Subject: Small SCARA robot for assembly stations

We need a four-axis SCARA robot arm for picking, placing and light press fitting. We expect to build 1,500 a year, in the middle of the price range. We have our own machining and assembly halls, and the usual suppliers of castings, forgings, sheet metal, extrusions, plastics, rubber, electronics and motion parts.

Reach is 400 mm, payload 3 kg and stroke 200 mm. The shoulder must turn at least ±125°, the elbow ±130° and the tool ±540°. Speeds are 720°/s, 780°/s, 1,800 mm/s and 3,000°/s for shoulder, elbow, lift and roll. Tool inertia is up to 0.06 kg m², repeatability ±0.01 mm. The tool presses down with 150 N for short moments. Its end must reach table level and rise at least 145 mm above it.

Grippers fit a Ø16 h7 end, 25 mm long, with a flat and a Ø10 bore. The foot takes four M8 screws on a 120 mm square; our tables have four M8 threads, 156 × 138 mm apart. Keep within 200 × 260 mm on the table, plugs and cables apart, and 630 mm above it. One person carries the arm, so 21 kg at most without table fixings.

Our separate 200 V servo controller connects at the back. At the arm, users need two 6 mm air lines, one 4 mm line, and 24 V with four inputs and four outputs. The arm must know its position after a night switched off.

The halls are dry; IP20 will do. The robot will be assessed to ISO 10218-1. If control fails at full speed, mechanical stops must hold the shoulder and elbow; worn parts may be replaced afterwards. The load must not drop without power, but must be releasable by hand. Technicians must be able to open the arm without disconnecting its cable.

Each arm is demonstrated before its gripper exists, so include a dummy load of 1 to 1.4 kg.

## Design

**Sharing out 400 mm**

I split the reach into 225 mm for the inner link and 175 mm for the outer. Equal links would fold closer to the shoulder, to 120 mm instead of 129 mm at 145° of elbow. But 3 kg at 200 mm puts 0.12 kg m² on the elbow, against 0.092 at 175 mm. The elbow is the faster joint, so I take the short outer link.

Repeatability picks the reducers. At 400 mm, 0.01 mm is about 5 arcseconds. A planetary head with 3 arcminutes of backlash would let the tool wander 0.35 mm. Shoulder and elbow therefore get 50:1 strain wave units with their own crossed roller bearings, size 20 at the shoulder and 17 at the elbow. The shoulder's 400 W motor turns 6,000 rpm at 720°/s, the elbow's 200 W motor 6,500 rpm at 780°/s.

I estimate 1.47 kg m² about the shoulder with the arm stretched and loaded. The drive's 73 N m peak gives 50 rad/s², so full speed comes in 0.25 s. The 150 N press puts 60 N m of tilt on the shoulder bearing and 26 N m on the elbow's.

The elbow motor could sit in the base and drive through a belt. It weighs 0.92 kg, so at 225 mm it adds 0.047 kg m², only 3% of the total. I keep it on the elbow axis and avoid a long belt.

Stacking the reducers would make the arm tall. I hang the elbow unit upside down under the outer arm and sink it into the inner one. Its output face lies at 181 mm above the foot's mounting face and the shoulder's at 212 mm, so they overlap by 31 mm.

**One shaft that lifts and turns**

A separate screw and spline would need two columns and a carriage. I choose one hollow Ø20 ball screw spline, with a rotary nut for each motion. The price is coupling: when the tool rolls, the screw nut must turn with it or the shaft climbs.

The lead is 20 mm, so 1,800 mm/s needs 5,400 rpm at the nut. A 16 mm lead would need 6,750 rpm, above the 6,000 rpm version I am ordering. The 48:56 belt drive puts the 100 W lift motor at 6,300 rpm, within its 6,500.

The diameter follows from the overhang. At the bottom of the stroke the tool end is 247 mm below the spline nut. Full shoulder acceleration puts about 60 N on a 3 kg tool. With that force at its end, a Ø20 tube with a Ø10 bore bends 0.20 mm, grooves ignored; a Ø16 tube would bend 0.54 mm. This has to settle before each placement.

The shaft is 398 mm long: 145 mm across nuts and buffers, 206 mm of free travel, two 11 mm collars and the 25 mm tool end. The 200 mm stroke stays 3 mm off each rubber buffer.

Rolling needs 12:1. With 72 teeth on the nut, one belt stage would leave six on the motor, so a 7:1 planetary head comes first, then 42:72. At 6,000 rpm the tool turns 3,000°/s. The 7 N m peak accelerates 0.06 kg m² at 117 rad/s², so the largest tool needs almost two turns to reach full speed.

The nuts' pulleys face each other in a housing that opens toward the motors. Each small motor stands on a sliding 6 mm plate. It moves forward to take its belt, is pulled back with a spring balance and is screwed tight.

**Castings, sheet and skin**

Base, inner arm and outer frame are gravity die castings in A356, heat-treated to T6. Milling them from solid would waste most of the block. Pressure die casting needs dearer tools than 1,500 a year justifies, and its pores suffer in heat treatment. Most cored pockets get 2° of draft, and most machined faces 1.5 mm of stock. Reducer and nut seats are bored to H7.

The cover is moulded in flame-retardant PC-ABS, 2.5 mm thick. Panels and brackets are laser-cut steel. The nose and the bell over the screw nut are turned aluminium, since both need concentric seats. A 15 mm aluminium plate joins the 120 mm foot pattern to the table's threads.

**Getting cables past two joints**

The motors occupy both joint axes, so a central cable passage would push them aside onto extra belts. I run one Ø20 torsion cable in an arch from the rear of the base to the arm. Three air tubes and two screened trunks need 16.9 mm of its 17.4 mm bore.

In the arm, the cable gland sits on a steel port plate with its own leg down to the frame. The cover is slotted from gland to rim, and the leg closes the slot. With four screws out the cover lifts off and the cable stays connected. The base leads have loops, so the rear panel can come out with them attached. Four AA cells behind a lid in that panel keep the absolute encoders' counts.

**When control fails**

At full speed the stretched arm carries about 116 J. A rubber stop limited to 19 kN would need about 12 mm of squeeze; metal that crushes at a steady force needs half. A hardened bolt under the inner arm first meets a urethane pad at 142.6°, then drives into a soft aluminium block. An 8 × 6 mm contact at 400 MPa gives 19 kN, but the round bolt reaches that width only 4 mm deep, so 6.5 mm take 108 J. A motor that still drives with 73 N m adds about 5 J on the way, and its rotor and wave generator carry about 11 J, so the block falls short even for the shoulder alone. The force also bends the bolt's root to about 1,150 MPa, while tempered 42CrMo4 usually yields at 900 MPa, so the bolt must be harder or thicker. The elbow has one spring pin, with a soft aluminium ring at each end of its track, for an estimated 29 J; what a ring can take must still be worked out. If both joints run away and the shoulder stops first, the outer arm swings on at about 1,500°/s, which turns the 29 J into some 100 J. Blocks and rings must therefore grow toward bolt and pin, within the 17° that the shoulder and the 15° that the elbow can spare; each millimetre of block takes 19 J more and costs 0.65°. How far must be worked out for both joints together. Blocks, rings and pin are renewed after a crash, and the reducers checked.

The lift has a spring-applied 0.32 N m brake. Through the belt and screw it holds 117 N, losses ignored, against 37 N for shaft and tool. A button on top releases it, with current from the controller's 24 V user supply. With the mains off the button alone would do nothing, so each arm is to get a fused pack of 16 AA cells, to be hung at the station. It plugs into the user socket in place of the gripper's plug and gives the button 24 V; the brake's coil draws only 0.21 A. A diode to be added to the arm board keeps the pack from feeding the controller, and one in the pack keeps the controller from charging the cells. Roll has no brake: the hanging load puts 0.07 N m on its gear head, which I specify to resist at least 0.2 N m.

**Order of building**

The shoulder motor and reducer go into the base, then the inner arm. The elbow is built on the bench and bolted on. The spline nut and roll drive follow, then the shaft with its screw nut and bell, then the lift drive. Brackets, port plate and harness come next, then nose and collars. The base is closed, shoulder and elbow are pinned at zero, and the cover goes on. The finished arm is then bolted to its table plate.

**Against the brief**

- Reach 400 mm, stroke 200 mm, shoulder ±142°, elbow ±145° and roll ±720°: met, joint by joint, before the stops grow. Folded toward the rear, the outer arm would strike the base's cable gland, so the controller must bar those positions.
- Payload 3 kg: the lift carries shaft and tool with 37 N of its rated 95 N; the elbow's torque is open, as the next point shows; to be tested.
- Speeds: within the motors' rpm limits one axis at a time, by calculation. But at full shoulder speed with the elbow at 90°, tool, shaft, nuts and small drives alone pull 35 N m on the elbow, which is rated at 21 N m with a 44 N m peak. Frame and cover must be added to that sum, and the controller may have to slow the shoulder there. The lift must also spin up its nut and drive, which resist like 17 kg beside the 3.8 kg of shaft and tool. Its 280 N peak then gives 13 m/s² and about 1,600 mm/s at half its 200 mm stroke, so 1,800 mm/s is missed by calculation; to be tested. It needs a motor with over 340 N peak, probably longer and heavier, under a higher cover and port plate, or would 1,600 mm/s do? Full lift and full roll in the same sense would ask 6,880 rpm of the lift motor, so the controller must slow one. The nut supplier must confirm 6,000 rpm on grease.
- Inertia 0.06 kg m²: accepted, at the acceleration above; to be tested.
- Repeatability ±0.01 mm: to be tested.
- Press force 150 N: the lift drive suffices for short moments; the reducers' tilt ratings are to be confirmed. The lift is rated at 95 N continuous and 280 N peak, so 150 N suits about 40% of the time.
- Tool height: met, from 165 mm above the table to 35 mm below it. The longer dummy load touches the table after 90 mm of descent.
- Size: met, 174 × 231 mm on the table, and 566 mm high with the shaft against its buffer.
- Mass: 19 kg estimated against 21 kg, without a stronger lift motor; to be weighed.
- Foot, table and tool fits, controller supply, air and user signals: met.
- Position after a night off: met, by the battery-backed encoders.
- Shoulder and elbow stops: missed by calculation for the shoulder alone and for both together, not shown for the elbow alone; to be crash-tested once enlarged.
- Holding without power: met by calculation.
- Hand release: met, by the button alone while the controller supplies 24 V; missed with the mains off until the pack exists. Its 16 cells make 24 V only when fresh and before the diode's drop, so their number must follow from the brake's lowest release voltage.
- Opening with the cable connected: met.
- Dummy load: met, 1.2 kg.
- IP20 and ISO 10218-1: to be tested and assessed with the controller.
- Price: not costed.

Two weak spots remain. The lift's rubber buffers suit slow overruns; at full speed the shaft and tool carry 6 J and the spinning nut and its drive 28 J, which I haven't shown they can take. A torn-off collar would let the tool fall, so buffers and collars must be sized for all 34 J and crash-tested; thicker buffers may lower the tool by 20 mm and raise the shaft's top by 64 mm at most. The torsion cable's life also needs a test.

Not yet in the model that follows:

- The changes to the stops of shoulder, elbow and lift; these hold up release.
- The plug-in pack for the brake and the arm board's diode; both must join the parts list before release.
- A stronger lift motor and the higher cover and port plate, which wait for the buyer's answer.

design.py (build123d, millimetres) builds the pieces and their assembly, and ends with product, the parts list, where each made piece names the folder of its shop programs. Its other words: bodies: what moves as one, the first standing still; joins: how the copies of a body hold; joints: a tree, each at 0 in the pose drawn; stops: copies that meet at the end of a range; couples: gears, screws, belts and cables; cables: drawn only; order: each copy with the way it comes from, and how far; show: about six seconds of the product at work; stands: false if it is held, hung or bolted down; mounted: what a wall, door or bench holds; in_place: wound, tied or threaded where it sits; yearly: how many are made in a year; spec: the ratings, loads, sizes and flows of such a product; drives: what moves each axis; tools: tool points with their payload; unit: two parts of one bought reducer or screw; tolerances: datums, sizes and fits that matter, by piece. Part 1 of 4:

FILE: design.py
"""Four-axis SCARA robot arm, 400 mm reach, 3 kg payload."""

import math
from functools import cache
from typing import NamedTuple

from build123d import *


UP, DOWN, FRONT, REAR = (0, 0, 1), (0, 0, -1), (0, -1, 0), (0, 1, 0)
CUT = Mode.SUBTRACT
PITCH = {3: 0.5, 4: 0.7, 5: 0.8, 6: 1, 8: 1.25, 10: 1, 12: 1, 16: 1, 17: 1, 22: 1, 25: 1.5}
CLEAR = {3: 3.4, 4: 4.5, 5: 5.5, 6: 6.6, 8: 9}
FIT, RUN, LEAD_IN = 0.02, 0.06, 0.5  # off the shaft in a pilot and in a running seat; chamfer at a fit's mouth
EDGE_BREAK = 0.4  # chamfer on the edges that a hand meets
STOCK, CORE_DRAFT = 1.5, 2  # on the faces of castings that are machined; degrees in their pockets
PLATE_T, SHEET_T = 4, 2


class Holes(NamedTuple):
    """Like holes: their mouths, the way in, and whether they are drilled, reamed or tapped."""

    at: list
    way: tuple
    d: float
    depth: float
    kind: str = "drill"
    through: bool = True

    @property
    def drill(self):
        return {"tap": self.d - PITCH.get(self.d, 0), "ream": round(self.d - 0.2, 1)}.get(self.kind, self.d)

    @property
    def drilled(self):
        return self.depth + {"tap": 3 * PITCH.get(self.d, 0), "ream": 1}.get(self.kind, 0)


class Motor(NamedTuple):
    square: float
    flange: float
    pilot: float
    pilot_h: float
    circle: float
    screw: int
    shaft: float
    shoulder: float
    rotor: float
    cap: float
    cap_l: float
    key: tuple  # width, length, start along the shaft, depth in the shaft, depth in the hub


class Reducer(NamedTuple):
    outer: float
    flange: float
    circle: float
    screw: int
    nose: float
    length: float
    cup: float
    output: float
    output_circle: float
    output_screw: int


class Nut(NamedTuple):
    """A rotary nut and its pulley. Heights count from the flange's seat toward the pulley."""

    face: float
    tail: float
    tail_d: float
    circle: float
    teeth: int
    skirt: float
    recess: float


class Drive(NamedTuple):
    """A motor's pulley and belt, and where the motor's face stands."""

    teeth: int
    flange: float
    belt_l: float
    belt_w: float
    x: float
    z: float


def ring(d, count, z, start=0, x=0):
    return [(x + d / 2 * math.cos(a), d / 2 * math.sin(a), z) for a in (math.radians(start + k * 360 / count) for k in range(count))]


def both(points, z):
    return [(x, side * y, z) for x, y in points for side in (1, -1)]


def abreast(points, z):
    return [(side * x, y, z) for x, y in points for side in (1, -1)]


def polar(r, degrees, x=0):
    return (x + r * math.cos(math.radians(degrees)), r * math.sin(math.radians(degrees)))


def lean(height, degrees):
    return height * math.tan(math.radians(degrees))


# Axes. Both arms are drawn along +x from their own joint; all heights count from the mounting face.
INNER_L, OUTER_L = 225, 175
J1_POSE, J2_POSE = 7, -12.5
J1_RANGE, J2_RANGE, J4_RANGE, STROKE = 142, 145, 720, 200  # the shaft stands at the top of its stroke
OVERRUN = 3  # free travel from each end of the stroke to its buffer; the pieces that set it scatter by 1 at most

# Bought drives
BIG = Motor(60, 7, 50, 3, 70, 5, 14, 17, 30, 38, 22, (5, 20, 7.5, 3, 2.3))  # 200 and 400 W
SMALL = Motor(40, 6, 30, 2.5, 46, 4, 8, 10, 22, 38, 18, (2, 14, 7.5, 1.2, 1))  # 100 W
HEAD = SMALL._replace(shaft=10, shoulder=12, key=(3, 18, 7.5, 1.8, 1.4))  # J4's planetary gear head
J1_MOTOR_L, J2_MOTOR_L, SMALL_L, BRAKE_L, GEAR_HEAD_L = 88, 66, 50, 27, 32  # without the encoders
SHOULDER_H, BIG_SHAFT_L, LIFT_SHAFT_L, ROLL_SHAFT_L = 5, 30, 25, 30
J1_GEAR = Reducer(93, 16, 82, 5, 72, 38, 50.8, 52, 32, 6)  # strain wave unit, size 20
J2_GEAR = Reducer(79, 14, 71, 4, 63, 36, 43.2, 44, 28, 5)  # strain wave unit, size 17
WAVE_RATIO, HEAD_RATIO = 50, 7
GEAR_PILOT, GEAR_PILOT_H, GEAR_BORE, GEAR_SCREWS, GEAR_START, OUTPUT_T = 58, 5, 18, 8, 22.5, 13
DECK, MOTOR_SEAT, MOTOR_SEAT_R = 14, 66, 10  # wall between motor and reducer, and the motor's seat in it
ORING_CORD, GROOVE_W, GROOVE_H, END_CAP_T = 1.5, 2.1, 1.15, 4  # grease seals; the rings are squeezed 23%
CLAMP_D, CLAMP_T, CLAMP_Z = 17, 3, BIG_SHAFT_L + 0.5  # washer on the wave generator

# Stops and zero positions
STOP_D, STOP_H, J1_STOP_R, J2_STOP_R = 8, 10, 88, 48
BOLT_D, BOLT_IN, BOLT_PROUD, BOLT_ROOT_R, BOLT_TIGHT, BOLT_AIR = 20, 28, 1, 1, 0.04, 2.5  # its body is pressed into the arm, under a room for the air
J1_STOP_AT, J1_TRACK, J1_SLOT = 146.2, (138, 147.8), 10  # degrees to the crush block's face, and along the bolt's track; width of track and pocket
CRUSH_L, CRUSH_T, CRUSH_W, CRUSH_OUT, CRUSH_SCREW, STOP_PAD = 7.5, 6, 9.5, 9, 15, (1.5, 10, 5)  # it reaches out past the track, and in to its screw
CRUSH_NOTCH, SINK_D = 12, 6.72  # for the pad; countersink for ISO 10642 M3
# J2: a spring pin meets a buffer just past the range. It is a ring of soft aluminium, which a runaway crushes before the two castings meet;
# ring and pin are then renewed.
STOP_IN, STOP_WALL, STOP_SLOT, J2_TRACK_END = 18, 1.5, 12, 22.5  # ISO 8752; its track, with a buffer at each end
STOP_BUFFER_D, STOP_BUFFER_BORE, STOP_BUFFER_H = STOP_SLOT - 0.2, 6.5, 8
ZERO_D, J1_ZERO_R, J2_ZERO_TURN = 5, 56.5, 200  # a pin through both links holds each joint at 0 while its encoder is set

# Base
FOOT, FOOT_H, FOOT_R, FOOT_BOLTS, PAD_IN, UNDERSIDE = 140, 17, 3, 120, 35, 7
DATUM_IN, DATUM_SPAN, DATUM_R = 1.5, (54, 76), 5  # milled faces on the foot's corners, which are pushed against a fence
BARREL_R, BARREL_TOP_R, BASE_H, BARREL_WALL = 67.2, 62.3, 174, 8.7
NECK_W, NECK_Y, BOX_W, FLARE_Y, BOX_REAR, BOX_H, STEP_Y, BOX_DRAFT = 45, 63, 59, 96, 132, 168, 74, 1
BLOCK_Y, BLOCK_H = 82, 86
STOP_LUG, STOP_LUG_AT = (21, 26), (14.5, -6)  # behind each crush block: along the track and outward, from the block's face
BOX_WALL, BOX_ROOF, REAR_STOCK = 10, 9.5, 4
WINDOW_W, WINDOW_Z = 87, (22, 146)
GLAND_Y, GLAND_WAY, GLAND_PLATE, GLAND_PLATE_Y, GLAND_LOBE = 105, 34, (88, 32, 6), 110, 42
J1_MOTOR_Z, ARM_GAP = BASE_H - DECK, 2
FOOT_HOLES = Holes(both([(FOOT_BOLTS / 2, FOOT_BOLTS / 2), (-FOOT_BOLTS / 2, FOOT_BOLTS / 2)], 0), UP, CLEAR[8], FOOT_H)
DOWEL_AT, DOWEL_SLOT = abreast([(44, -62)], 0), 2  # one dowel stands in a hole, the other in a slot this much longer
FOOT_DOWEL = Holes(DOWEL_AT[:1], UP, 6, 8, "ream", False)
BOTTOM_TAPS = Holes([(0, -62.8, UNDERSIDE), *abreast([(62.8, 0), (54, 116)], UNDERSIDE)], UP, 4, 8, "tap", False)
J1_GEAR_TAPS = Holes(ring(J1_GEAR.circle, GEAR_SCREWS, BASE_H, GEAR_START), DOWN, J1_GEAR.screw, DECK + STOCK, "tap")
J1_MOTOR_TAPS = Holes(ring(BIG.circle, 4, BASE_H, 45), DOWN, BIG.screw, DECK, "tap")
GLAND_PLATE_TAPS = Holes(abreast([(35, GLAND_PLATE_Y - 9), (35, GLAND_PLATE_Y + 9)], BOX_H), DOWN, 4, BOX_ROOF, "tap")
BASE_ZERO = Holes([(-J1_ZERO_R, 0, BASE_H)], DOWN, ZERO_D, 8, "ream", False)
J1_TRACK_Z = BASE_H + ARM_GAP - STOP_H - 0.5
# The middle of each crush block's face: x runs the way the bolt strikes it, and y outward. One block is turned over.
CRUSH_PLACES = [Rot(0, 0, side * (J1_STOP_AT - 180)) * Pos(0, J1_STOP_R, BASE_H - CRUSH_T / 2) * Rot(0, 90 + 90 * side, 0) for side in (1, -1)]
CRUSH_Z, CRUSH_SCREW_AT = BASE_H - CRUSH_T, (CRUSH_L - CRUSH_W / 2, -CRUSH_SCREW)
CRUSH_POCKETS = [[(*tuple((place * Pos(CRUSH_L - J1_SLOT / 2, y)).position)[:2], BASE_H) for y in (CRUSH_OUT, -CRUSH_SCREW)] for place in CRUSH_PLACES]
CRUSH_TAPS = Holes([(*tuple((place * Pos(CRUSH_SCREW_AT)).position)[:2], CRUSH_Z) for place in CRUSH_PLACES], DOWN, 3, 7.5, "tap", False)
DATUM_CUTS = [[(side * x, DATUM_IN - FOOT / 2 - DATUM_R, 0) for x in DATUM_SPAN] for side in (1, -1)] + [[(side * (FOOT / 2 + DATUM_R - DATUM_IN), y, 0) for y in DATUM_SPAN] for side in (1, -1)]
CLIP_Y, CLIP_Z, CLIP_H, CLIP_D = 108, 105, 6.5, 8  # where the trunks are held on the box's side walls
PANEL_TAPS = Holes([(x, BOX_REAR, z) for x in (-51, 51) for z in (24, 88, 152)], FRONT, 4, 8, "tap", False)
MOUNT, MOUNT_Y, MOUNT_T, MOUNT_R = (174, 230), 37, 15, 1
MOUNT_TAPS = Holes(FOOT_HOLES.at, DOWN, 8, MOUNT_T, "tap")
MOUNT_DOWELS = Holes(DOWEL_AT, DOWN, FOOT_DOWEL.d - FIT, 9, "ream", False)  # reamed under size for the press fit
MOUNT_HOLES, MOUNT_SINK = Holes(abreast([(78, 0), (78, 138)], 0), DOWN, CLEAR[8], MOUNT_T), (14, 8.5)  # to the table
NAMEPLATE, NAMEPLATE_AT = (26, 63, 0.5), (117, 48)

# Connector panel, as seen from behind: across, and height
PANEL_W, PANEL_Z = 112, (10, 160)
SOCKET_D, POWER_AT, SIGNAL_AT, EARTH_AT = 22, (-17, 118), (17, 118), (-35, 90)
BASE_AIR = {6: [(-18, 88), (18, 88)], 4: [(0, 88)]}
BATTERY_Z, BATTERY_WINDOW, CASE_SCREWS, LID_SCREWS = 48, (64, 18), 74, 28
# Each earth stud is clinched into its plate and locked to it by a first nut; the terminal lies under a second. Nothing undoes from outside.
STUD_D, STUD_L, EARTH_NUT_H, LUG_T, LUG_L, LOCK_T = 4, 16, 3.2, 0.8, 14, 0.5  # stud, nuts, terminal and toothed washers
LUG_Z = LOCK_T + EARTH_NUT_H
PANEL_STUD = Holes([(*EARTH_AT, SHEET_T)], DOWN, STUD_D, SHEET_T)
CELL_D, CELL_L, CELL_STEP, CELL_OUT, CELL_SPRING = 14.3, 50.3, 15.4, 12, 4  # IEC R6 (AA); they stand out of the case to be gripped

# Inner arm
ARM_Z, ARM_TOP, RAMP_TOP, RAMP_X, HUB_TOP, BOSS_Z = BASE_H + ARM_GAP, 204, 219.5, (25, 150), 234, 165
SHOULDER_R, ELBOW_R, WAIST, ARM_DRAFT, ARM_EDGE = 63, 58, 72, 1, 3
# The hub: height, radius, centre, and the radius about J1 at which it runs flush with the shoulder behind
HUB_ROWS = [(212, 61.6, -1, 62.1), (220, 57.5, -7.5, 61.8), (228, 54.4, -11.2, 61.5), (HUB_TOP + STOCK, 53, -12.4, 61.2)]
HUB_BLEND, HUB_EDGE = 35, 7
BOSS_R, BOSS_X = 52.5, INNER_L - 5
CAP_D, CAP_T, CAP_CIRCLE, CAP_SEAT, CAP_SUNK = 71, 1.5, 62, 72, 2.5
J1_OUT_Z, J2_GEAR_Z = BASE_H + J1_GEAR.length, 217
J2_OUT_Z = J2_GEAR_Z - J2_GEAR.length
J1_POCKET = [(100, 197), (77, J1_OUT_Z - 2)]  # diameter, floor
J2_POCKET = [(85, 195), (68, J2_OUT_Z + 2)]
J1_FLOOR, J2_FLOOR, HEAD_ROOM = 11, 8, 46  # under the output screws' heads
RIB_POCKETS = [(58, 74, 204), (102, 126, 199), (134, 164, 196)]  # from, to, roof; a cross rib carries the J1 stop bolt
RIB_W, POCKET_W = 10, 54
J1_OUT_HOLES = Holes(ring(J1_GEAR.output_circle, GEAR_SCREWS, J1_OUT_Z + J1_FLOOR), DOWN, CLEAR[J1_GEAR.output_screw], J1_FLOOR)
J2_OUT_HOLES = Holes(ring(J2_GEAR.output_circle, GEAR_SCREWS, J2_OUT_Z - J2_FLOOR, x=INNER_L), UP, CLEAR[J2_GEAR.output_screw], J2_FLOOR)
TOP_CAP_TAPS = Holes(ring(CAP_CIRCLE, 4, HUB_TOP - CAP_SUNK, 45), DOWN, 3, 7.5, "tap", False)
LOW_CAP_TAPS = Holes(ring(CAP_CIRCLE, 4, BOSS_Z + CAP_SUNK, 45, INNER_L), UP, 3, 7.5, "tap", False)
BOLT_SEAT, BOLT_ROOM = Holes([(J1_STOP_R, 0, ARM_Z)], UP, BOLT_D, BOLT_IN), BOLT_D - 2 * STOCK
J2_TRACK_Z = J2_POCKET[0][1]
J2_BUFFERS = both([polar(J2_STOP_R, J2_TRACK_END, INNER_L)], J2_TRACK_Z)
J1_ZERO = Holes([(0, -J1_ZERO_R, ARM_Z)], UP, ZERO_D, 53, "ream")
J2_ZERO = Holes([(*polar(J2_STOP_R, J2_ZERO_TURN, INNER_L), BOSS_Z)], UP, ZERO_D, J2_TRACK_Z - BOSS_Z, "ream")

# Ball screw spline
SHAFT_D, SHAFT_LEAD, SHAFT_Z, SHAFT_TOP = 20, 20, 150, 548
SHAFT_BORE, TOOL_D, TOOL_L, TOOL_FLAT = 10, 16, 25, 1  # tool end 16 h7 with a flat
BALL_R, GROOVE_DEPTH = 1.8, 1.1
SPLINE_ROWS = [polar(SHAFT_D / 2 + 1, angle) for angle in (20, 70, 200, 250)]
NUT_D, NUT_FLANGE, NUT_FLANGE_T, NUT_CIRCLE, NUT_RACE, NUT_RING, SPIGOT_D = 56, 72, 6, 64, 45, 21, 43.5  # rotary nuts of a size 2020 ball screw spline
SPLINE, SCREW = Nut(18, -45, 35, 36, 72, 7, 47), Nut(17, -31, 39, 31, 56, 4, 41)
SPLINE_Z, HOUSING_TOP = 242, 294  # the seats of their flanges; the screw nut hangs upside down
COLLAR_D, COLLAR_T, COLLAR_SCREW_R, COLLAR_SEAT, COLLAR_SINK, COLLAR_SLIT, COLLAR_TURNS = 37, 11, 14, 5, 8, 1.5, (-35, 220)
# Both ends of the shaft are turned under the roots of its grooves, which run out there, so that the nuts go on and off
END_THREAD, RELIEF_D, RELIEF_L, SHAFT_TAPER, GROOVE_START = 17, 15.6, 1.5, 2, 13.5
COLLAR_CORE = 16.1  # of its thread, near the top of class 6H, so that it passes over the tool end
COLLAR_AT = (SHAFT_TOP - COLLAR_T, SHAFT_Z + TOOL_L)  # each is screwed on an M17 x 1 thread against the shaft's shoulder, and then clamped
BUFFER_D, BUFFER_BORE, BUFFER_T, DROP_BUFFER_D, DROP_BUFFER_T = 34, 22, 4, COLLAR_D, 6
BUFFER_Z, DROP_BUFFER_Z = COLLAR_AT[1] + COLLAR_T + OVERRUN, COLLAR_AT[0] - STROKE - OVERRUN - DROP_BUFFER_T  # their undersides
LOAD_D, LOAD_H, LOAD_END, LOAD_CHAMFER = 78, 100, 56, 8.5
LOAD_SCREW_Z, LOAD_SCREW_R = -14, 19

# Belts and pulleys, GT3 3 mm pitch
BELT_PITCH, BELT_T, CORD_LINE = 3, 1.2, 0.38
GROOVE = [((0, 1.14), (0.77, 0.64), 0.85), ((0.77, 0.64), (0.9, 0.22), 1.52), ((0.9, 0.22), (1.14, 0), -0.25)]  # half of the belt maker's groove: arcs from, to (across, deep), radius
LIFTING, ROLLING = Drive(48, 50, 291, 9, OUTER_L - 67.4, 286), Drive(42, 45, 411, 12, OUTER_L - 119.1, 274)  # both motors stand shaft down
TEETH_Z, FLANGE_T, BELT_ROOM, HUB_D, HUB_L, HUB_SLIT, HUB_SCREW_R, HUB_SEAT = 8, 1, 1, 26, 8, 1, 8.5, 3.5  # motor pulleys
WEB_T, PULLEY_H, PULLEY_BORE = 4, 13, 21  # nut pulleys
MOTOR_PLATE, MOTOR_PLATE_T, SLOT_X, SLOT_Y, SLOT_W, SLOT_PLAY, WASHER_T = (44, 96), 6, 12, 41, 5, 5, 0.8
PULL_D, PULL_Y = 6, 30  # for the spring balance that sets the belt's tension
MOTOR_PLATE_TAPS = Holes(ring(SMALL.circle, 4, MOTOR_PLATE_T, 45), DOWN, 4, MOTOR_PLATE_T, "tap")
BOARD, BOARD_R, BOARD_T, BOARD_HOLES = (42, 68), 2, 1.6, both([(16, 29), (-16, 29)], 0)
BOARD_PLUGS, PLUG_H = {"harness": (0, -20), "user": (0, 20), "brake": (16, 0), "button": (-16, -8)}, 6  # JST PH of 12, 10, 2 and 3 poles, so that no two leads swap

# Outer arm frame
FRAME_Z, SEAM, FRAME_R, FRAME_CORNER, FRAME_NOSE, CORNER_R, FRAME_EDGE = 221, 248, 60, (217.5, 53), 229.5, 25, 5
DRUM_Z, DRUM_R, FRAME_DRAFT = 206, 58.2, 1.5
FRAME_WALL, FLOOR_Z, TUB_X, LIP_IN, LIP_H, DRUM_BORE, SEAT_R = 7.5, 228, (-35, 150), 3.3, 3, 82, 45
HOUSING_R, HOUSING_IN, HOUSING_X, NUT_SEAT_D, NUT_BOSS_R, NUT_PLATE_CIRCLE = 47.3, 39, 166, 74, 40, 86
SHELF_Y, SHELF_Z, SHELF_X, MOTOR_BED, BED_R, GUIDE_H = 34, 243, (-19, 35, 86, 131), (54, MOTOR_PLATE[1] + 0.4), 5, 2  # stepped shelves for the brackets and both motor plates
LUG_W, LUG_TOP, LUG_SCREWS = 40, 264, (9, 12.5)  # at the back, for the port plate's leg: the screws' height over the seam, and across
J2_MOTOR_Z = J2_GEAR_Z + DECK
BEDS = [(drive.x, 0, drive.z - MOTOR_PLATE_T) for drive in (LIFTING, ROLLING)]
J2_GEAR_TAPS = Holes(ring(J2_GEAR.circle, GEAR_SCREWS, J2_GEAR_Z, GEAR_START), UP, J2_GEAR.screw, 8, "tap", False)
J2_MOTOR_TAPS = Holes(ring(BIG.circle, 4, J2_GEAR_Z, 45), UP, BIG.screw, DECK, "tap")
J2_STOP_HOLE = Holes([(-J2_STOP_R, 0, DRUM_Z)], UP, STOP_D, STOP_IN, through=False)
DRUM_ZERO = Holes([(*polar(J2_STOP_R, J2_ZERO_TURN), DRUM_Z)], UP, ZERO_D, 8, "ream", False)
SPLINE_TAPS = Holes(ring(NUT_CIRCLE, 6, FRAME_Z, x=OUTER_L), UP, 4, SPLINE_Z - FRAME_Z, "tap")
HOUSING_TAPS = Holes(both([polar(NUT_PLATE_CIRCLE / 2, a, OUTER_L) for a in (30, 88)], HOUSING_TOP), DOWN, 4, 10, "tap", False)
HOUSING_DOWELS = Holes(both([polar(NUT_PLATE_CIRCLE / 2, 60, OUTER_L)], HOUSING_TOP), DOWN, 4 - FIT, 7, "ream", False)  # reamed under size for the press fit
BED_TAPS = [Holes(both([(x - SLOT_X, SLOT_Y), (x + SLOT_X, SLOT_Y)], z), DOWN, 4, 11, "tap", False) for x, _, z in BEDS]
BRACKET_TAPS = Holes(both([(-6, 43), (21, 43)], SHELF_Z), DOWN, 4, 9.5, "tap", False)

# Screw nut plate: a bell over the nut, which carries the drop buffer. One dowel stands in a hole, the other in a slot.
NUT_PLATE_D, NUT_PLATE_T, NUT_PLATE_H, NUT_PLATE_FLAT, NUT_PLATE_SLOT, RING_SEAT_H = 94, 8, 35, -38, 1, 16
BELL_ROOF, BELL_SEAT = 0.5 - SCREW.tail, DROP_BUFFER_Z - HOUSING_TOP
BELL_OUTSIDE = [(22, NUT_PLATE_H), (24, 33), (37, 17), (37, NUT_PLATE_T), (NUT_PLATE_D / 2, NUT_PLATE_T)]
BELL_INSIDE = [(SCREW.tail_d / 2 + 1, RING_SEAT_H), (SCREW.tail_d / 2 + 1, BELL_ROOF), (BUFFER_BORE / 2, BELL_ROOF)]
BELL_RECESS = [(DROP_BUFFER_D / 2 + 0.2, NUT_PLATE_H), (DROP_BUFFER_D / 2 + 0.2, BELL_SEAT), (BUFFER_BORE / 2, BELL_SEAT)]
NUT_PLATE_HOLES = Holes([(x - OUTER_L, y, 0) for x, y, _ in HOUSING_TAPS.at], UP, CLEAR[4], NUT_PLATE_T)
NUT_PLATE_PINS = [(x - OUTER_L, y, 0) for x, y, _ in HOUSING_DOWELS.at]
NUT_PLATE_DOWEL = Holes(NUT_PLATE_PINS[:1], UP, 4, NUT_PLATE_T, "ream")
SCREW_NUT_TAPS = Holes(ring(NUT_CIRCLE, 6, 0, 30), UP, 4, 11.5, "tap", False)

# Nose
NOSE_H, NOSE_TIP, NOSE_ROOT, NOSE_FLANGE, NOSE_FLATS, NOSE_FLANGE_T, NOSE_CIRCLE = 31, 40, 65, 80, 69, 3.5, 72
NOSE_Z, NOSE_SEAT_D = FRAME_Z + 1, NOSE_FLANGE + 1  # its seat is faced in the frame's underside
NOSE_MOUTH, NOSE_MOUTH_L = COLLAR_D + 1, 1.3  # the collar follows the buffer into it
NOSE_BORE, NOSE_FLOOR, NOSE_SPIGOT_H = 38, 5, 2
NOSE_TAPS = Holes(ring(NOSE_CIRCLE, 4, NOSE_Z, 45, OUTER_L), UP, 3, 7.5, "tap", False)
NOSE_HOLES = Holes(ring(NOSE_CIRCLE, 4, 0, 45), DOWN, CLEAR[3], NOSE_FLANGE_T)

# Cover
COVER_TOP, SEAM_GAP, SKIRT_DRAFT, DOME_DRAFT, DOME_EDGE = 391, 0.7, 3.5, 2, 8
COVER_WALL = 2.5
COVER_FILLET = COVER_WALL / 2  # in the corners between its walls
DOME_R, DOME_WIDEST, DOME_FRONT, BROW_R, BROW_AT = 53.8, (64, 57.3), (222, 45.4), 218, (40, 0, 185)
SLANT, SLANT_X = 30, 15
BACK_X, BACK_LEAN, BACK_EDGE = -49, 5, 10  # the flat back
LEDGE = [(-70, 317), (-20, 313), (62, 300), (66, 328), (205, 315), (240, 314)]
WELL_Z, WELL_R, WELL_DRAFT, WELL_BORE = 343, 23, 9, 41
TRAY, TRAY_X, TRAY_WINDOW, WINDOW_Y = (82, 80), 61, (75, 22), 27
TRAY_STEP = 0.8  # of the wall: the step round the tray is thinner, so that the top doesn't sink over it
PORT_Z = COVER_TOP - 2 * COVER_WALL
GLAND_ALONG = 27.5  # down the slant from its ridge
GLAND_GAP, GLAND_GAP_X = 36.4, -10  # the back is slotted from the gland to the rim, so that the cover lifts off with the cable in place

# Port plate and harness brackets. The plate's leg runs down to the frame, and closes the cover's slot.
PORT_W, PORT_END, PORT_BEND_R, PORT_NOTCH, SLOPE_IN, SLOPE_NECK = 78, 99, 4, 42, 3, (10, 40)  # the notch clears the J3 encoder
LEG_W, LEG_FOOT, LEG_FLARE, LEG_LIFT, LEG_HOLE, LEG_EARTH, LEG_COVER = 48, 60, (30, 45), 1.5, 6, (92, -8), (22, 25)  # heights over the seam, and across
ARM_AIR = {6: [(84, 26, PORT_Z), (59, -26, PORT_Z)], 4: [(66, 26, PORT_Z)]}
FITTING = {6: (12, 14, 17), 4: (10, 12, 15.5)}  # tube: thread, across flats, height over the plate
USER_AT, USER_D, USER_H, BUTTON_AT, BUTTON_D = (47, 26, PORT_Z), 16, 19, (91, -32, PORT_Z), 7
COVER_TAPS = Holes([(30, 0, PORT_Z), (78, 0, PORT_Z)], DOWN, 4, PLATE_T, "tap")
PORT_HOLES = Holes(both([(28.5, 22.5)], PORT_Z), DOWN, CLEAR[4], PLATE_T)
WEB_Y, FOOT_Y, FOOT_X, TOP_Y, TOP_X, WEB_KNEE, WEB_SHOULDER, BEND_R, CLINCH_D = 31.5, 48, (-15, 29), 15, (21, 36), 335, 350, 2, 5.4
TIE_AT, TIE_D, TIE_ROOM = (15, 328), 5, 8.5  # where the trunks are held, in line with the gland
TIE_HOLES = [(x, TIE_AT[1] + z) for x, z in (polar(step, SLANT, TIE_AT[0]) for step in (-TIE_D, TIE_D))]
BOARD_AT, STANDOFF_D, STANDOFF_L = (7, 286), 4.2, 6  # the arm board stands on the left bracket
STANDOFF_HOLES = [(BOARD_AT[0] + x, BOARD_AT[1] + y) for x, y, _ in BOARD_HOLES]

# Conduit
CONDUIT_D, GLAND_THREAD, GLAND_SPIGOT, GLAND_AF, GLAND_HEX, GLAND_NUT = 20, 25, 10, 30, 4, 28
GLAND_NECK, GLAND_CAP_AF, GLAND_CAP_D, GLAND_CAP_Z = 27, 32, 35, (8, 27)
GLAND_BORE, JACKET_Z = 19, 4  # the cable's jacket ends on a seat in the gland's body; what lies in it passes on
LOCK_NUT_AF, LOCK_NUT_H = 28, 5
GUARD_D, GUARD_TIP, GUARD_L, GUARD_PITCH, GUARD_SLOT, GUARD_BEND = 32, 28, 98, 11, 3.6, 17


# Features that many pieces share


def rod(d, z0, z1, at=(0, 0), mode=Mode.ADD):
    with Locations((at[0], at[1], (z0 + z1) / 2)):
        Cylinder(d / 2, abs(z1 - z0), mode=mode)


def block(x0, x1, y0, y1, z0, z1, mode=Mode.ADD):
    with Locations(((x0 + x1) / 2, (y0 + y1) / 2, (z0 + z1) / 2)):
        Box(abs(x1 - x0), abs(y1 - y0), abs(z1 - z0), mode=mode)


def outline(points, plane=Plane.XZ):
    with BuildSketch(plane) as sketch:
        Polygon(*points, align=None)
    return sketch.sketch


def spin(profile, at=(0, 0), mode=Mode.ADD):
    """Revolves (radius, height) points about an upright axis."""
    revolve(outline(profile, Plane.XZ.shift_origin((at[0], 0, 0)).offset(-at[1])), Axis((at[0], at[1], 0), UP), mode=mode)


def rounded(w, h, r, z, at=(0, 0)):
    with BuildSketch(Plane.XY.offset(z)) as sketch:
        with Locations(at):
            RectangleRounded(w, h, r)
    return sketch.sketch


def hexagon(flats, z):
    with BuildSketch(Plane.XY.offset(z)) as sketch:
        RegularPolygon(flats / 2, 6, major_radius=False)
    return sketch.sketch


def drill(*patterns):
    """Cuts holes. A blind one ends in the drill's point."""
    for holes in patterns:
        r, core = holes.d / 2, holes.drill / 2
        end = [(core, holes.depth), (core, holes.drilled), (0, holes.drilled + lean(core, 31))] if core < r else [(0, holes.depth + lean(r, 31))]
        with BuildPart(mode=Mode.PRIVATE) as tool:
            spin([(0, 0), (r, 0), (r, holes.depth), *([(0, holes.depth)] if holes.through else end)])
        with Locations(*[Plane(p, z_dir=holes.way).location for p in holes.at]):
            add(tool.part, mode=CUT)


def bore(d, mouth, floor, at=(0, 0)):
    """A fitted bore with its lead-in."""
    way = math.copysign(LEAD_IN, floor - mouth)
    spin([(0, mouth), (d / 2 + LEAD_IN, mouth), (d / 2, mouth + way), (d / 2, floor), (0, floor)], at, CUT)


@cache
def core(d, mouth, floor, x=0, y=0):
    """A round cored pocket, d at its mouth, drafted, with a rounded floor."""
    with BuildPart() as part:
        spin([(0, mouth), (d / 2, mouth), (d / 2 - lean(abs(floor - mouth), CORE_DRAFT), floor), (0, floor)], (x, y))
        fillet(part.edges().filter_by(GeomType.CIRCLE).sort_by(Axis.Z)[-1 if floor > mouth else 0], 2)
    return part.part


def brim(part):
    """The edges between a body's roof and its drafted sides."""
    sides = [e for f in part.faces() if 0 < f.normal_at().Z < 0.1 for e in f.edges()]
    return [e for f in part.faces() if f.normal_at().Z > 0.3 for e in f.edges() if any(e.is_same(s) for s in sides)]


def level(part, z):
    return part.edges().filter_by(lambda e: all(abs(v.Z - z) < 0.01 for v in e.vertices()))


def flat_at(part, z):
    """The largest level face at that height."""
    return part.faces().filter_by(Plane.XY).filter_by(lambda f: abs(f.center().Z - z) < 0.01).sort_by(SortBy.AREA)[-1]


def rim(part, z, d):
    """The round edge of diameter d at that height."""
    return level(part, z).filter_by(GeomType.CIRCLE).filter_by(lambda e: abs(e.radius - d / 2) < 0.01)


def bevel(plan, z):
    """The ring that a chamfer takes off the edge of a top face, which has that plan and height."""
    with BuildPart() as part:
        with BuildSketch(Plane.XY.offset(z - 2 * EDGE_BREAK)) as under:
            offset(plan, EDGE_BREAK)
        extrude(under.sketch, 2 * EDGE_BREAK, dir=UP)
        extrude(under.sketch, 2 * EDGE_BREAK, dir=UP, taper=45, mode=CUT)
    return part.part


def tangent(r, point):
    """Where a line from the point touches the circle about the origin, on its +y side."""
    return polar(r, math.degrees(math.atan2(point[1], point[0]) + math.acos(r / math.hypot(*point))))


def flip(point):
    return (point[0], -point[1])


def motor_bores(face, way):
    """Pilot bores of reducer and motor through a deck, each with an O-ring's groove at its mouth."""
    for d, mouth, into, depth in ((GEAR_PILOT, face, way, GEAR_PILOT_H + 1), (BIG.pilot, face + way * DECK, -way, DECK)):
        rod(d + 2 * GROOVE_W, mouth, mouth + into * GROOVE_H, mode=CUT)
        bore(d, mouth + into * GROOVE_H, mouth + into * depth)


def stop_track(centre, r, start, sweep, floor, width):
    with BuildSketch(Plane.XY.offset(floor)) as sketch:
        with BuildLine() as track:
            CenterArc(centre, r, start, sweep)
        SlotArc(track.edge(), width)
    extrude(sketch.sketch, STOP_H, dir=UP, mode=CUT)


# Base


def box_plan(z, rear, inset=0):
    with BuildSketch(Plane.XY.offset(z)) as sketch:
        side = [(NECK_W - inset, 0), (NECK_W - inset, NECK_Y + inset / 5), (BOX_W - inset, FLARE_Y + inset / 5), (BOX_W - inset, rear)]
        Polygon(*side, *[(-x, y) for x, y in side[::-1]], align=None)
        fillet(sketch.vertices().filter_by(lambda v: 0 < v.Y < rear), 25)
        fillet(sketch.vertices().group_by(Axis.Y)[-1], 7)
    return sketch.sketch


@cache
def base_skin():
    with BuildPart() as box:
        extrude(box_plan(UNDERSIDE, BOX_REAR + REAR_STOCK), BOX_H - UNDERSIDE, taper=BOX_DRAFT)
        fillet(box.edges().group_by(Axis.Z)[-1].filter_by(lambda e: e.center().Y > 1), 3)
    with BuildPart() as barrel:
        extrude(box_plan(UNDERSIDE, BOX_REAR + REAR_STOCK), BASE_H + STOCK - UNDERSIDE, taper=BOX_DRAFT)
        split(bisect_by=Plane((0, STEP_Y, BASE_H), z_dir=(0, 1, lean(1, 3))), keep=Keep.BOTTOM)
        spin([(0, UNDERSIDE), (BARREL_R, UNDERSIDE), (BARREL_TOP_R, BASE_H + STOCK), (0, BASE_H + STOCK)])
        fillet(barrel.edges().filter_by(GeomType.HYPERBOLA), 5)
    with BuildPart() as side_block:
        extrude(rounded(2 * BOX_W, BOX_REAR + REAR_STOCK - BLOCK_Y, 4, UNDERSIDE, (0, (BOX_REAR + REAR_STOCK + BLOCK_Y) / 2)), BLOCK_H - UNDERSIDE, taper=BOX_DRAFT)
        split(bisect_by=Plane.XZ.offset(-FLARE_Y - 10))
        fillet(side_block.edges().group_by(Axis.Z)[-1].filter_by(lambda e: e.center().Y < FLARE_Y + 9), 2)
    with BuildPart() as pads:
        extrude(-rounded(FOOT, FOOT, FOOT_R, UNDERSIDE).face(), UNDERSIDE + STOCK, taper=CORE_DRAFT)
        for relief in (rounded(2 * PAD_IN, 2 * FOOT, 1, UNDERSIDE), rounded(2 * FOOT, 2 * PAD_IN, 1, UNDERSIDE), box_plan(UNDERSIDE, BOX_REAR, -0.5)):
            extrude(-relief.face(), UNDERSIDE + STOCK, taper=-CORE_DRAFT, mode=CUT)
        spin([(0, UNDERSIDE), (BARREL_R + 1, UNDERSIDE), (BARREL_R + 1.4, -STOCK), (0, -STOCK)], mode=CUT)
    with BuildPart() as foot_edge:  # its chamfer is cast, since the barrel leaves a cutter no room
        top = FOOT - 2 * lean(FOOT_H - UNDERSIDE, BOX_DRAFT)
        add(bevel(rounded(top, top, FOOT_R, 0), FOOT_H))
        extrude(box_plan(UNDERSIDE, BOX_REAR, -3), FOOT_H, mode=CUT)
    with BuildPart() as part:
        add(barrel.part)
        add(box.part)
        extrude(rounded(FOOT, FOOT, FOOT_R, UNDERSIDE), FOOT_H - UNDERSIDE, taper=BOX_DRAFT)
        fillet(level(part, FOOT_H).filter_by(lambda e: max(abs((e @ 0.5).X), abs((e @ 0.5).Y)) < BARREL_R), 2.5)
        fillet(level(part, BOX_H).filter_by(lambda e: abs(e.center().Y - STEP_Y) < 1), 2)
        add(foot_edge.part, mode=CUT)
        add([side_block.part, pads.part])
        with BuildSketch(Plane.XY.offset(BOX_H - 2)):
            with Locations(Rot(0, 0, 180 - J1_STOP_AT) * Pos(0, J1_STOP_R) * Pos(STOP_LUG_AT)):
                RectangleRounded(*STOP_LUG, 4)
            mirror(about=Plane.YZ)
        extrude(amount=BASE_H + STOCK - BOX_H + 2, dir=UP, taper=CORE_DRAFT)
    return part.part


@cache
def base_room():
    with BuildPart() as barrel:
        spin([(0, UNDERSIDE), (BARREL_R - BARREL_WALL, UNDERSIDE), (BARREL_TOP_R - BARREL_WALL, J1_MOTOR_Z - STOCK), (0, J1_MOTOR_Z - STOCK)])
        fillet(barrel.edges().filter_by(GeomType.CIRCLE).sort_by(Axis.Z)[-1], 5)
    with BuildPart() as box:
        extrude(box_plan(UNDERSIDE, BOX_REAR + REAR_STOCK - BOX_WALL, BOX_WALL), BOX_H - BOX_ROOF - UNDERSIDE, taper=BOX_DRAFT)
        fillet(box.edges().group_by(Axis.Z)[-1], 3)
    with BuildPart() as part:
        add([barrel.part, box.part])
        spin([(0, BOX_H / 2), (BIG.pilot / 2 - STOCK + 2, BOX_H / 2), (BIG.pilot / 2 - STOCK - 1, BASE_H + STOCK), (0, BASE_H + STOCK)])
        spin([(0, BOX_H - 2 * BOX_ROOF), (GLAND_WAY / 2 + 0.6, BOX_H - 2 * BOX_ROOF), (GLAND_WAY / 2, BOX_H), (0, BOX_H)], (0, GLAND_Y))
    return part.part


def base_window(reach=0):
    """The rear opening, from inside the box outward."""
    with BuildPart() as part:
        with BuildSketch(Plane((0, BOX_REAR - 10, sum(WINDOW_Z) / 2), x_dir=(1, 0, 0), z_dir=REAR)):
            RectangleRounded(WINDOW_W - 1, WINDOW_Z[1] - WINDOW_Z[0], 6)
        extrude(amount=15 + reach, taper=-CORE_DRAFT)
    return part.part


@cache
def base_casting():
    with BuildPart() as part:
        add(base_skin())
        add([base_room(), base_window()], mode=CUT)
    return part.part


def base_faced():
    with BuildPart() as part:
        add(base_casting())
        block(-FOOT, FOOT, -FOOT, FOOT, -2 * STOCK, 0, CUT)
        block(-FOOT, FOOT, -FOOT, FOOT, BASE_H, BASE_H + 2 * STOCK, CUT)
        block(-FOOT, FOOT, BOX_REAR, BOX_REAR + 2 * REAR_STOCK, 0, BASE_H, CUT)
    return part.part


def box_rim(part):
    """The rear box's lower edge, from one side block round to the other."""
    return flat_at(part, UNDERSIDE).outer_wire().edges().filter_by(lambda e: e.center().Y > BLOCK_Y + 1)


def make_base():
    with BuildPart() as part:
        add(base_faced())
        chamfer(flat_at(part, BASE_H).outer_wire().edges() + box_rim(part), EDGE_BREAK)
        extrude(rounded(MOTOR_SEAT, MOTOR_SEAT, MOTOR_SEAT_R, J1_MOTOR_Z), -2 * STOCK, mode=CUT)
        motor_bores(BASE_H, -1)
        with BuildSketch():
            with Locations(DOWEL_AT[1]):
                SlotCenterToCenter(DOWEL_SLOT, FOOT_DOWEL.d)
        extrude(amount=FOOT_DOWEL.depth, mode=CUT)
        with BuildSketch():
            for start, end in DATUM_CUTS:
                SlotCenterPoint((Vector(start) + Vector(end)) / 2, end, 2 * DATUM_R)
        extrude(amount=FOOT_H + 1, mode=CUT)
        for start in (J1_TRACK[0] - 90, 270 - J1_TRACK[1]):
            stop_track((0, 0), J1_STOP_R, start, J1_TRACK[1] - J1_TRACK[0], J1_TRACK_Z, J1_SLOT)
        with BuildSketch(Plane.XY.offset(CRUSH_Z)):
            for start, end in CRUSH_POCKETS:
                SlotCenterPoint((Vector(start[:2]) + Vector(end[:2])) / 2, end[:2], J1_SLOT)
        extrude(amount=CRUSH_T, dir=UP, mode=CUT)
        drill(BASE_ZERO, FOOT_HOLES, FOOT_DOWEL, BOTTOM_TAPS, J1_GEAR_TAPS, J1_MOTOR_TAPS, CRUSH_TAPS, GLAND_PLATE_TAPS, PANEL_TAPS)
    return part.part


def mount_plan(z):
    return rounded(*MOUNT, MOUNT_R, z, (0, MOUNT_Y))


def make_mounting_plate():
    with BuildPart() as part:
        extrude(mount_plan(-MOUNT_T), MOUNT_T)
        chamfer(level(part, 0) + level(part, -MOUNT_T), EDGE_BREAK)
        drill(MOUNT_TAPS, MOUNT_DOWELS, MOUNT_HOLES, Holes(MOUNT_HOLES.at, DOWN, *MOUNT_SINK))
        chamfer(rim(part, 0, MOUNT_SINK[0]), EDGE_BREAK)
    return part.part


def clearance(taps, t=PLATE_T, move=lambda x, y, z: (x, y)):
    """The holes in a plate of thickness t for the screws that go into the taps."""
    return Holes([(*move(*p), t) for p in taps.at], DOWN, CLEAR[taps.d], t)


def make_bottom_plate():
    with BuildPart() as part:
        with BuildSketch():
            add(box_plan(0, BOX_REAR - 1, 0.5))
            Circle(BARREL_R)
        extrude(amount=PLATE_T)
        drill(clearance(BOTTOM_TAPS))
    return part.part


GLAND_PLATE_THREAD = Holes([(0, 0, PLATE_T)], DOWN, GLAND_THREAD, PLATE_T, "tap")


def make_gland_plate():
    with BuildPart() as part:
        extrude(rounded(*GLAND_PLATE, 0, (0, GLAND_PLATE_Y - GLAND_Y)), PLATE_T)
        rod(GLAND_LOBE, 0, PLATE_T)
        drill(GLAND_PLATE_THREAD, clearance(GLAND_PLATE_TAPS, move=lambda x, y, z: (x, y - GLAND_Y)))
    return part.part


def make_connector_panel():
    with BuildPart() as part:
        with BuildSketch():
            add(rounded(PANEL_W, PANEL_Z[1] - PANEL_Z[0], 4, 0, (0, sum(PANEL_Z) / 2)))
            add(rounded(*BATTERY_WINDOW, 2, 0, (0, BATTERY_Z)), mode=CUT)
            openings = [([POWER_AT, SIGNAL_AT], SOCKET_D + 0.3), *[(at, FITTING[tube][0] + 0.3) for tube, at in BASE_AIR.items()]]
            openings.append(([(s * CASE_SCREWS / 2, BATTERY_Z) for s in (1, -1)] + [(0, BATTERY_Z + s * LID_SCREWS / 2) for s in (1, -1)], CLEAR[3]))
            for places, d in openings:
                with Locations(*places):
                    Circle(d / 2, mode=CUT)
        extrude(amount=SHEET_T)
        drill(PANEL_STUD, clearance(PANEL_TAPS, SHEET_T, lambda x, y, z: (x, z)))
    return part.part


CRUSH_HOLE = Holes([(*CRUSH_SCREW_AT, CRUSH_T / 2)], DOWN, CLEAR[3], CRUSH_T)


def make_crush_block():
    """Countersunk on both sides, so that it serves left and right."""
    sunk = (SINK_D - CRUSH_HOLE.d) / 2
    with BuildPart() as part:
        with BuildSketch():
            with Locations(CRUSH_SCREW_AT):
                Circle(CRUSH_W / 2)
                Rectangle(CRUSH_W, CRUSH_SCREW + CRUSH_OUT, align=(Align.CENTER, Align.MIN))
            Rectangle(CRUSH_W, CRUSH_NOTCH, align=(Align.MAX, Align.CENTER), mode=CUT)
        extrude(amount=CRUSH_T / 2, both=True)
        drill(CRUSH_HOLE)
        chamfer(part.edges().filter_by(GeomType.CIRCLE).group_by(SortBy.RADIUS)[0], sunk)
    return part.part


def make_nameplate():
    with BuildPart() as part:
        extrude(rounded(*NAMEPLATE[:2], 1, 0), NAMEPLATE[2])
    return part.part


# Inner arm


def hub_section(z, r, x, flush):
    """An arc in front, an arc about J1 behind, and a blend on each side that touches both."""
    to_axis, to_centre = flush - HUB_BLEND, r - HUB_BLEND
    rear = math.degrees(math.acos((to_axis**2 + x**2 - to_centre**2) / (2 * x * to_axis)))
    blend = polar(to_axis, rear)
    front = math.degrees(math.atan2(blend[1], blend[0] - x))
    with BuildSketch(Plane.XY.offset(z)) as sketch:
        with BuildLine():
            CenterArc((x, 0), r, -front, 2 * front)
            CenterArc(blend, HUB_BLEND, front, rear - front)
            CenterArc((0, 0), flush, rear, 360 - 2 * rear)
            CenterArc(flip(blend), HUB_BLEND, -rear, rear - front)
        make_face()
    return sketch.sketch


@cache
def inner_arm_skin():
    with BuildPart() as boss:
        spin([(0, ARM_Z), (BOSS_R, ARM_Z), (BOSS_R - lean(ARM_Z - BOSS_Z, 3), BOSS_Z - STOCK), (0, BOSS_Z - STOCK)], (BOSS_X, 0))
        fillet(boss.edges().filter_by(GeomType.CIRCLE).sort_by(Axis.Z)[0], 7)
    with BuildPart() as part:
        with BuildSketch(Plane.XY.offset(ARM_Z)) as plan:
            Circle(SHOULDER_R)
            with Locations((INNER_L, 0)):
                Circle(ELBOW_R)
            Rectangle(INNER_L, WAIST, align=(Align.MIN, Align.CENTER))
            fillet(plan.vertices().filter_by(lambda v: 0 < v.X < INNER_L / 2 and abs(v.Y) > 1), 60)
            fillet(plan.vertices().filter_by(lambda v: INNER_L / 2 < v.X < INNER_L and abs(v.Y) > 1), 40)
        extrude(amount=HUB_TOP - ARM_Z, taper=ARM_DRAFT)
        with BuildSketch(Plane.XZ):
            with BuildLine():
                high, low, far = (RAMP_X[0], RAMP_TOP), (RAMP_X[1], ARM_TOP), 2 * INNER_L
                Spline(high, (sum(RAMP_X) / 2, (RAMP_TOP + ARM_TOP) / 2 + 1.5), low, tangents=((1, 0), (1, 0)))
                Polyline(low, (far, ARM_TOP), (far, far), (-far, far), (-far, RAMP_TOP), high)
            make_face()
        extrude(amount=2 * SHOULDER_R, both=True, mode=CUT)
        fillet(brim(part), ARM_EDGE)
        with BuildPart() as hub:
            loft([hub_section(*row) for row in HUB_ROWS])
            fillet(hub.faces().sort_by(Axis.Z)[-1].edges(), HUB_EDGE)
        fillet(part.edges(Select.NEW), ARM_EDGE)
        add(boss.part)
        fillet(part.edges().filter_by(GeomType.CIRCLE).filter_by(lambda e: abs(e.radius - BOSS_R) < 0.01), 2)
    return part.part


@cache
def inner_arm_cores():
    """The cored pockets that open upward, and those that open downward."""
    above = [core(HEAD_ROOM - 2 * STOCK, HUB_TOP + STOCK, J1_OUT_Z + J1_FLOOR + STOCK)]
    above += [core(d - 2 * STOCK, ARM_TOP, z + STOCK, INNER_L) for d, z in J2_POCKET]
    below = [core(HEAD_ROOM - 2 * STOCK, BOSS_Z - STOCK, J2_OUT_Z - J2_FLOOR - STOCK, INNER_L)]
    below += [core(d - STOCK, ARM_Z, z - STOCK) for d, z in J1_POCKET]
    below.append(core(BOLT_ROOM, ARM_Z, ARM_Z + BOLT_IN + BOLT_AIR, J1_STOP_R))
    for x0, x1, roof in RIB_POCKETS:
        for side in (1, -1):
            with BuildPart() as pocket:
                extrude(rounded(x1 - x0, (POCKET_W - RIB_W) / 2, 6, ARM_Z, ((x0 + x1) / 2, side * (POCKET_W + RIB_W) / 4)), roof - ARM_Z, taper=CORE_DRAFT)
                fillet(pocket.edges().group_by(Axis.Z)[-1], 3)
            below.append(pocket.part)
    return above, below


@cache
def inner_arm_casting():
    with BuildPart() as part:
        add(inner_arm_skin())
        for pocket in sum(inner_arm_cores(), []):
            add(pocket, mode=CUT)
    return part.part


def arm_rims(part):
    """The outline of the inner arm's underside, and the mouths of the pockets between its ribs."""
    face = flat_at(part, ARM_Z)
    return face.outer_wire().edges() + face.inner_wires().filter_by(lambda w: abs(w.bounding_box().center().Y) > RIB_W).edges()

def make_inner_arm():
    elbow = (INNER_L, 0)
    with BuildPart() as part:
        add(inner_arm_casting())
        chamfer(arm_rims(part), EDGE_BREAK)
        rod(4 * SHOULDER_R, HUB_TOP, HUB_TOP + 2 * STOCK, mode=CUT)
        rod(4 * ELBOW_R, BOSS_Z, BOSS_Z - 2 * STOCK, elbow, CUT)
        for d, z in J1_POCKET:
            rod(d, ARM_Z, z, mode=CUT)
        for d, z in J2_POCKET:
            rod(d, ARM_TOP, z, elbow, CUT)
        bore(J1_GEAR.output, J1_POCKET[-1][1], J1_OUT_Z)
        bore(J2_GEAR.output, J2_POCKET[-1][1], J2_OUT_Z, elbow)
        bore(BOLT_D, ARM_Z, ARM_Z + BOLT_IN, (J1_STOP_R, 0))
        rod(CAP_SEAT, HUB_TOP, HUB_TOP - CAP_SUNK, mode=CUT)
        rod(CAP_SEAT, BOSS_Z, BOSS_Z + CAP_SUNK, elbow, CUT)
        chamfer(rim(part, HUB_TOP, CAP_SEAT) + rim(part, BOSS_Z, CAP_SEAT), EDGE_BREAK)
        rod(HEAD_ROOM, HUB_TOP, J1_OUT_Z + J1_FLOOR, mode=CUT)
        rod(HEAD_ROOM, BOSS_Z, J2_OUT_Z - J2_FLOOR, elbow, CUT)
        stop_track(elbow, J2_STOP_R, J2_TRACK_END, 360 - 2 * J2_TRACK_END, J2_TRACK_Z, STOP_SLOT)
        drill(J1_OUT_HOLES, J2_OUT_HOLES, TOP_CAP_TAPS, LOW_CAP_TAPS, J1_ZERO, J2_ZERO)
    return part.part


def bolt_outline(r):
    """From the tip to the far end of a body of radius r; the arm's underside is at z = 0."""
    return [(STOP_D / 2 - LEAD_IN, STOP_H), (STOP_D / 2, STOP_H - LEAD_IN), (STOP_D / 2, BOLT_PROUD), (r - LEAD_IN, BOLT_PROUD), (r, BOLT_PROUD - LEAD_IN), (r, 2 * LEAD_IN - BOLT_IN), (r - LEAD_IN, -BOLT_IN)]


def make_stop_bolt():
    with BuildPart() as part:
        spin([(0, STOP_H), *bolt_outline((BOLT_D + BOLT_TIGHT) / 2), (0, -BOLT_IN)])
        fillet(level(part, BOLT_PROUD).filter_by(GeomType.CIRCLE).sort_by(SortBy.RADIUS)[0], BOLT_ROOT_R)
    return part.part


def make_joint_cap():
    with BuildPart() as part:
        rod(CAP_D, 0, CAP_T)
        drill(clearance(TOP_CAP_TAPS, CAP_T))
    return part.part


CLAMP_OUTSIDE = [(CLAMP_D / 2 - LEAD_IN, CLAMP_T), (CLAMP_D / 2, CLAMP_T - LEAD_IN), (CLAMP_D / 2, 0)]


def make_clamp_washer():
    with BuildPart() as part:
        spin([(CLEAR[5] / 2, 0), (CLEAR[5] / 2, CLAMP_T), *CLAMP_OUTSIDE])
    return part.part


def make_stop_buffer():
    with BuildPart() as part:
        rod(STOP_BUFFER_D, 0, STOP_BUFFER_H)
        rod(STOP_BUFFER_BORE, 0, STOP_BUFFER_H, mode=CUT)
    return part.part


# Outer arm


def arm_plan(z, inset=0):
    touch = tangent(FRAME_R, FRAME_CORNER)
    with BuildSketch(Plane.XY.offset(z)) as sketch:
        with BuildLine():
            Line(flip(touch), flip(FRAME_CORNER))
            ThreePointArc(flip(FRAME_CORNER), (FRAME_NOSE, 0), FRAME_CORNER)
            Line(FRAME_CORNER, touch)
            ThreePointArc(touch, (-FRAME_R, 0), flip(touch))
        make_face()
        fillet(sketch.vertices().filter_by(lambda v: v.X > OUTER_L), CORNER_R)
        if inset:
            offset(amount=-inset)
    return sketch.sketch


@cache
def frame_skin():
    """All of the frame under the seam, solid."""
    with BuildPart() as part:
        extrude(-arm_plan(SEAM).face(), SEAM - FRAME_Z, taper=FRAME_DRAFT)
        fillet(part.edges().group_by(Axis.Z)[0], FRAME_EDGE)
        spin([(0, DRUM_Z - STOCK), (DRUM_R, DRUM_Z - STOCK), (DRUM_R + lean(FLOOR_Z - DRUM_Z, FRAME_DRAFT), FLOOR_Z), (0, FLOOR_Z)])
    return part.part


def frame_cores():
    """The cored pockets that open downward."""
    return [core(DRUM_BORE - 2 * STOCK, DRUM_Z - STOCK, J2_GEAR_Z - STOCK), core(BIG.pilot - 2 * STOCK, DRUM_Z - STOCK, J2_MOTOR_Z + 4), core(NUT_D - 2 * STOCK, FRAME_Z, SPLINE_Z + 4, OUTER_L)]


def back(inset=0):
    """The cover's flat back, or a plane inside it; its x runs up from the seam."""
    c, s = polar(1, BACK_LEAN)
    return Plane((BACK_X, 0, SEAM), x_dir=(s, 0, c), z_dir=(-c, 0, s)).offset(-inset)


def on_back(places, inset, d, depth, kind="drill"):
    """Holes square to the back, at (height over the seam, across)."""
    return Holes([tuple(back(inset).from_local_coords(at[:2])) for at in places], tuple(-back().z_dir), d, depth, kind)


LUG_IN = COVER_WALL + PLATE_T
LUG_TAPS = on_back(both([LUG_SCREWS], 0), LUG_IN, 5, 7.5, "tap")


@cache
def frame_shelves():
    """A stair along each side wall: the brackets' step, then the beds of the roll and the lift motor's plate."""
    first, roll_x, lift_x, last = SHELF_X
    lift_z, roll_z = [z + GUIDE_H for _, _, z in BEDS]
    with BuildPart() as part:
        for side in (1, -1):
            extrude(rounded(last - first, SHELF_Y, 4, FLOOR_Z, ((first + last) / 2, side * 1.5 * SHELF_Y)), lift_z - FLOOR_Z, taper=CORE_DRAFT)
        stair = [(-FRAME_R, SHELF_Z), (roll_x, SHELF_Z), (roll_x + lean(roll_z - SHELF_Z, CORE_DRAFT), roll_z), (lift_x, roll_z), (lift_x + lean(lift_z - roll_z, CORE_DRAFT), lift_z), (-FRAME_R, lift_z)]
        extrude(outline(stair), 2 * FRAME_R, both=True, mode=CUT)
    return part.part


@cache
def frame_casting():
    shaft, top = (OUTER_L, 0), HOUSING_TOP + STOCK
    with BuildPart() as tub:
        with BuildSketch(Plane.XY.offset(SEAM + LIP_H)) as plan:
            add(arm_plan(0, FRAME_WALL))
            with Locations((sum(TUB_X) / 2, 0)):
                Rectangle(TUB_X[1] - TUB_X[0], OUTER_L, mode=Mode.INTERSECT)
            fillet(plan.vertices().filter_by(lambda v: round(v.X, 3) in TUB_X), 6)
        extrude(-plan.sketch.face(), SEAM + LIP_H - FLOOR_Z, taper=CORE_DRAFT)
        add(frame_shelves(), mode=CUT)
        fillet(tub.edges().group_by(Axis.Z)[0], 2)
    with BuildPart() as lip:
        extrude(arm_plan(SEAM, LIP_IN), HOUSING_TOP - SEAM, taper=SKIRT_DRAFT)
        split(bisect_by=back(LUG_IN), keep=Keep.BOTTOM)
        with BuildPart(mode=Mode.INTERSECT):
            add(frame_shelves())
            block(-FRAME_R, FRAME_NOSE, -FRAME_R, FRAME_R, SEAM, SEAM + LIP_H)
            extrude(rounded(LUG_W, LUG_W, 3, SEAM + LIP_H, (TUB_X[0] - LUG_W / 2, 0)), LUG_TOP - SEAM - LIP_H, taper=CORE_DRAFT)
    with BuildPart() as housing:
        spin([(0, SEAM), (HOUSING_R + lean(top - SEAM, FRAME_DRAFT), SEAM), (HOUSING_R, top), (0, top)], shaft)
        split(bisect_by=Plane((HOUSING_X, 0, top), z_dir=(1, 0, -lean(1, FRAME_DRAFT))))
    with BuildPart() as part:
        add([frame_skin(), lip.part, housing.part])
        add(tub.part, mode=CUT)
        spin([(0, FLOOR_Z), (SEAT_R + 2, FLOOR_Z), (SEAT_R, J2_MOTOR_Z + STOCK), (0, J2_MOTOR_Z + STOCK)])
        spin([(0, FLOOR_Z), (NUT_BOSS_R + 1, FLOOR_Z), (NUT_BOSS_R, SPLINE_Z + STOCK), (0, SPLINE_Z + STOCK)], shaft)
        spin([(0, SPLINE_Z + STOCK), (HOUSING_IN - lean(top - SPLINE_Z, FRAME_DRAFT), SPLINE_Z + STOCK), (HOUSING_IN, top), (0, top)], shaft, CUT)
        for pocket in frame_cores():
            add(pocket, mode=CUT)
    return part.part


def make_outer_arm_frame():
    shaft = (OUTER_L, 0)
    with BuildPart() as part:
        add(frame_casting())
        rod(4 * DRUM_R, DRUM_Z, DRUM_Z - 2 * STOCK, mode=CUT)
        rod(DRUM_BORE, DRUM_Z, J2_GEAR_Z, mode=CUT)
        extrude(rounded(MOTOR_SEAT, MOTOR_SEAT, MOTOR_SEAT_R, J2_MOTOR_Z), 2 * STOCK, mode=CUT)
        motor_bores(J2_GEAR_Z, 1)
        rod(4 * HOUSING_R, HOUSING_TOP, HOUSING_TOP + 2 * STOCK, shaft, CUT)
        rod(NUT_SEAT_D, SPLINE_Z, SPLINE_Z + 2 * STOCK, shaft, CUT)
        bore(NUT_D, SPLINE_Z, FRAME_Z, shaft)
        rod(NOSE_SEAT_D, FRAME_Z, NOSE_Z, shaft, CUT)
        chamfer(flat_at(part, DRUM_Z).outer_wire().edges() + rim(part, FRAME_Z, NOSE_SEAT_D), EDGE_BREAK)
        add(bevel(arm_plan(0), SEAM), mode=CUT)
        for x, y, z in BEDS:
            extrude(rounded(*MOTOR_BED, BED_R, z, (x, y)), 2 * GUIDE_H, mode=CUT)
        drill(J2_GEAR_TAPS, J2_MOTOR_TAPS, J2_STOP_HOLE, DRUM_ZERO, SPLINE_TAPS, NOSE_TAPS, HOUSING_TAPS, HOUSING_DOWELS, *BED_TAPS, BRACKET_TAPS, LUG_TAPS)
    return part.part


def slant(inset=0):
    """The cover's rear face, or a plane under it; its x runs up the slope to the ridge."""
    return Plane((SLANT_X, 0, COVER_TOP), x_dir=(*polar(1, SLANT)[:1], 0, polar(1, SLANT)[1]), z_dir=(-polar(1, SLANT)[1], 0, polar(1, SLANT)[0])).offset(-inset)


def dome_plan(inset):
    touch = tangent(DOME_R, DOME_WIDEST)
    with BuildSketch(Plane.XY.offset(SEAM)) as sketch:
        with BuildLine():
            Polyline(flip(touch), flip(DOME_WIDEST), flip(DOME_FRONT), DOME_FRONT, DOME_WIDEST, touch)
            ThreePointArc(touch, (-DOME_R, 0), flip(touch))
        make_face()
        fillet(sketch.vertices().filter_by(lambda v: abs(v.X - DOME_WIDEST[0]) < 1), 300)
        if inset:
            offset(amount=-inset)
    return sketch.sketch


def flatten_back(body, wall):
    split(bisect_by=back(wall), keep=Keep.BOTTOM)
    fillet(body.faces().filter_by(back())[0].edges().filter_by(lambda e: e.bounding_box().size.Z > 20), BACK_EDGE - wall)
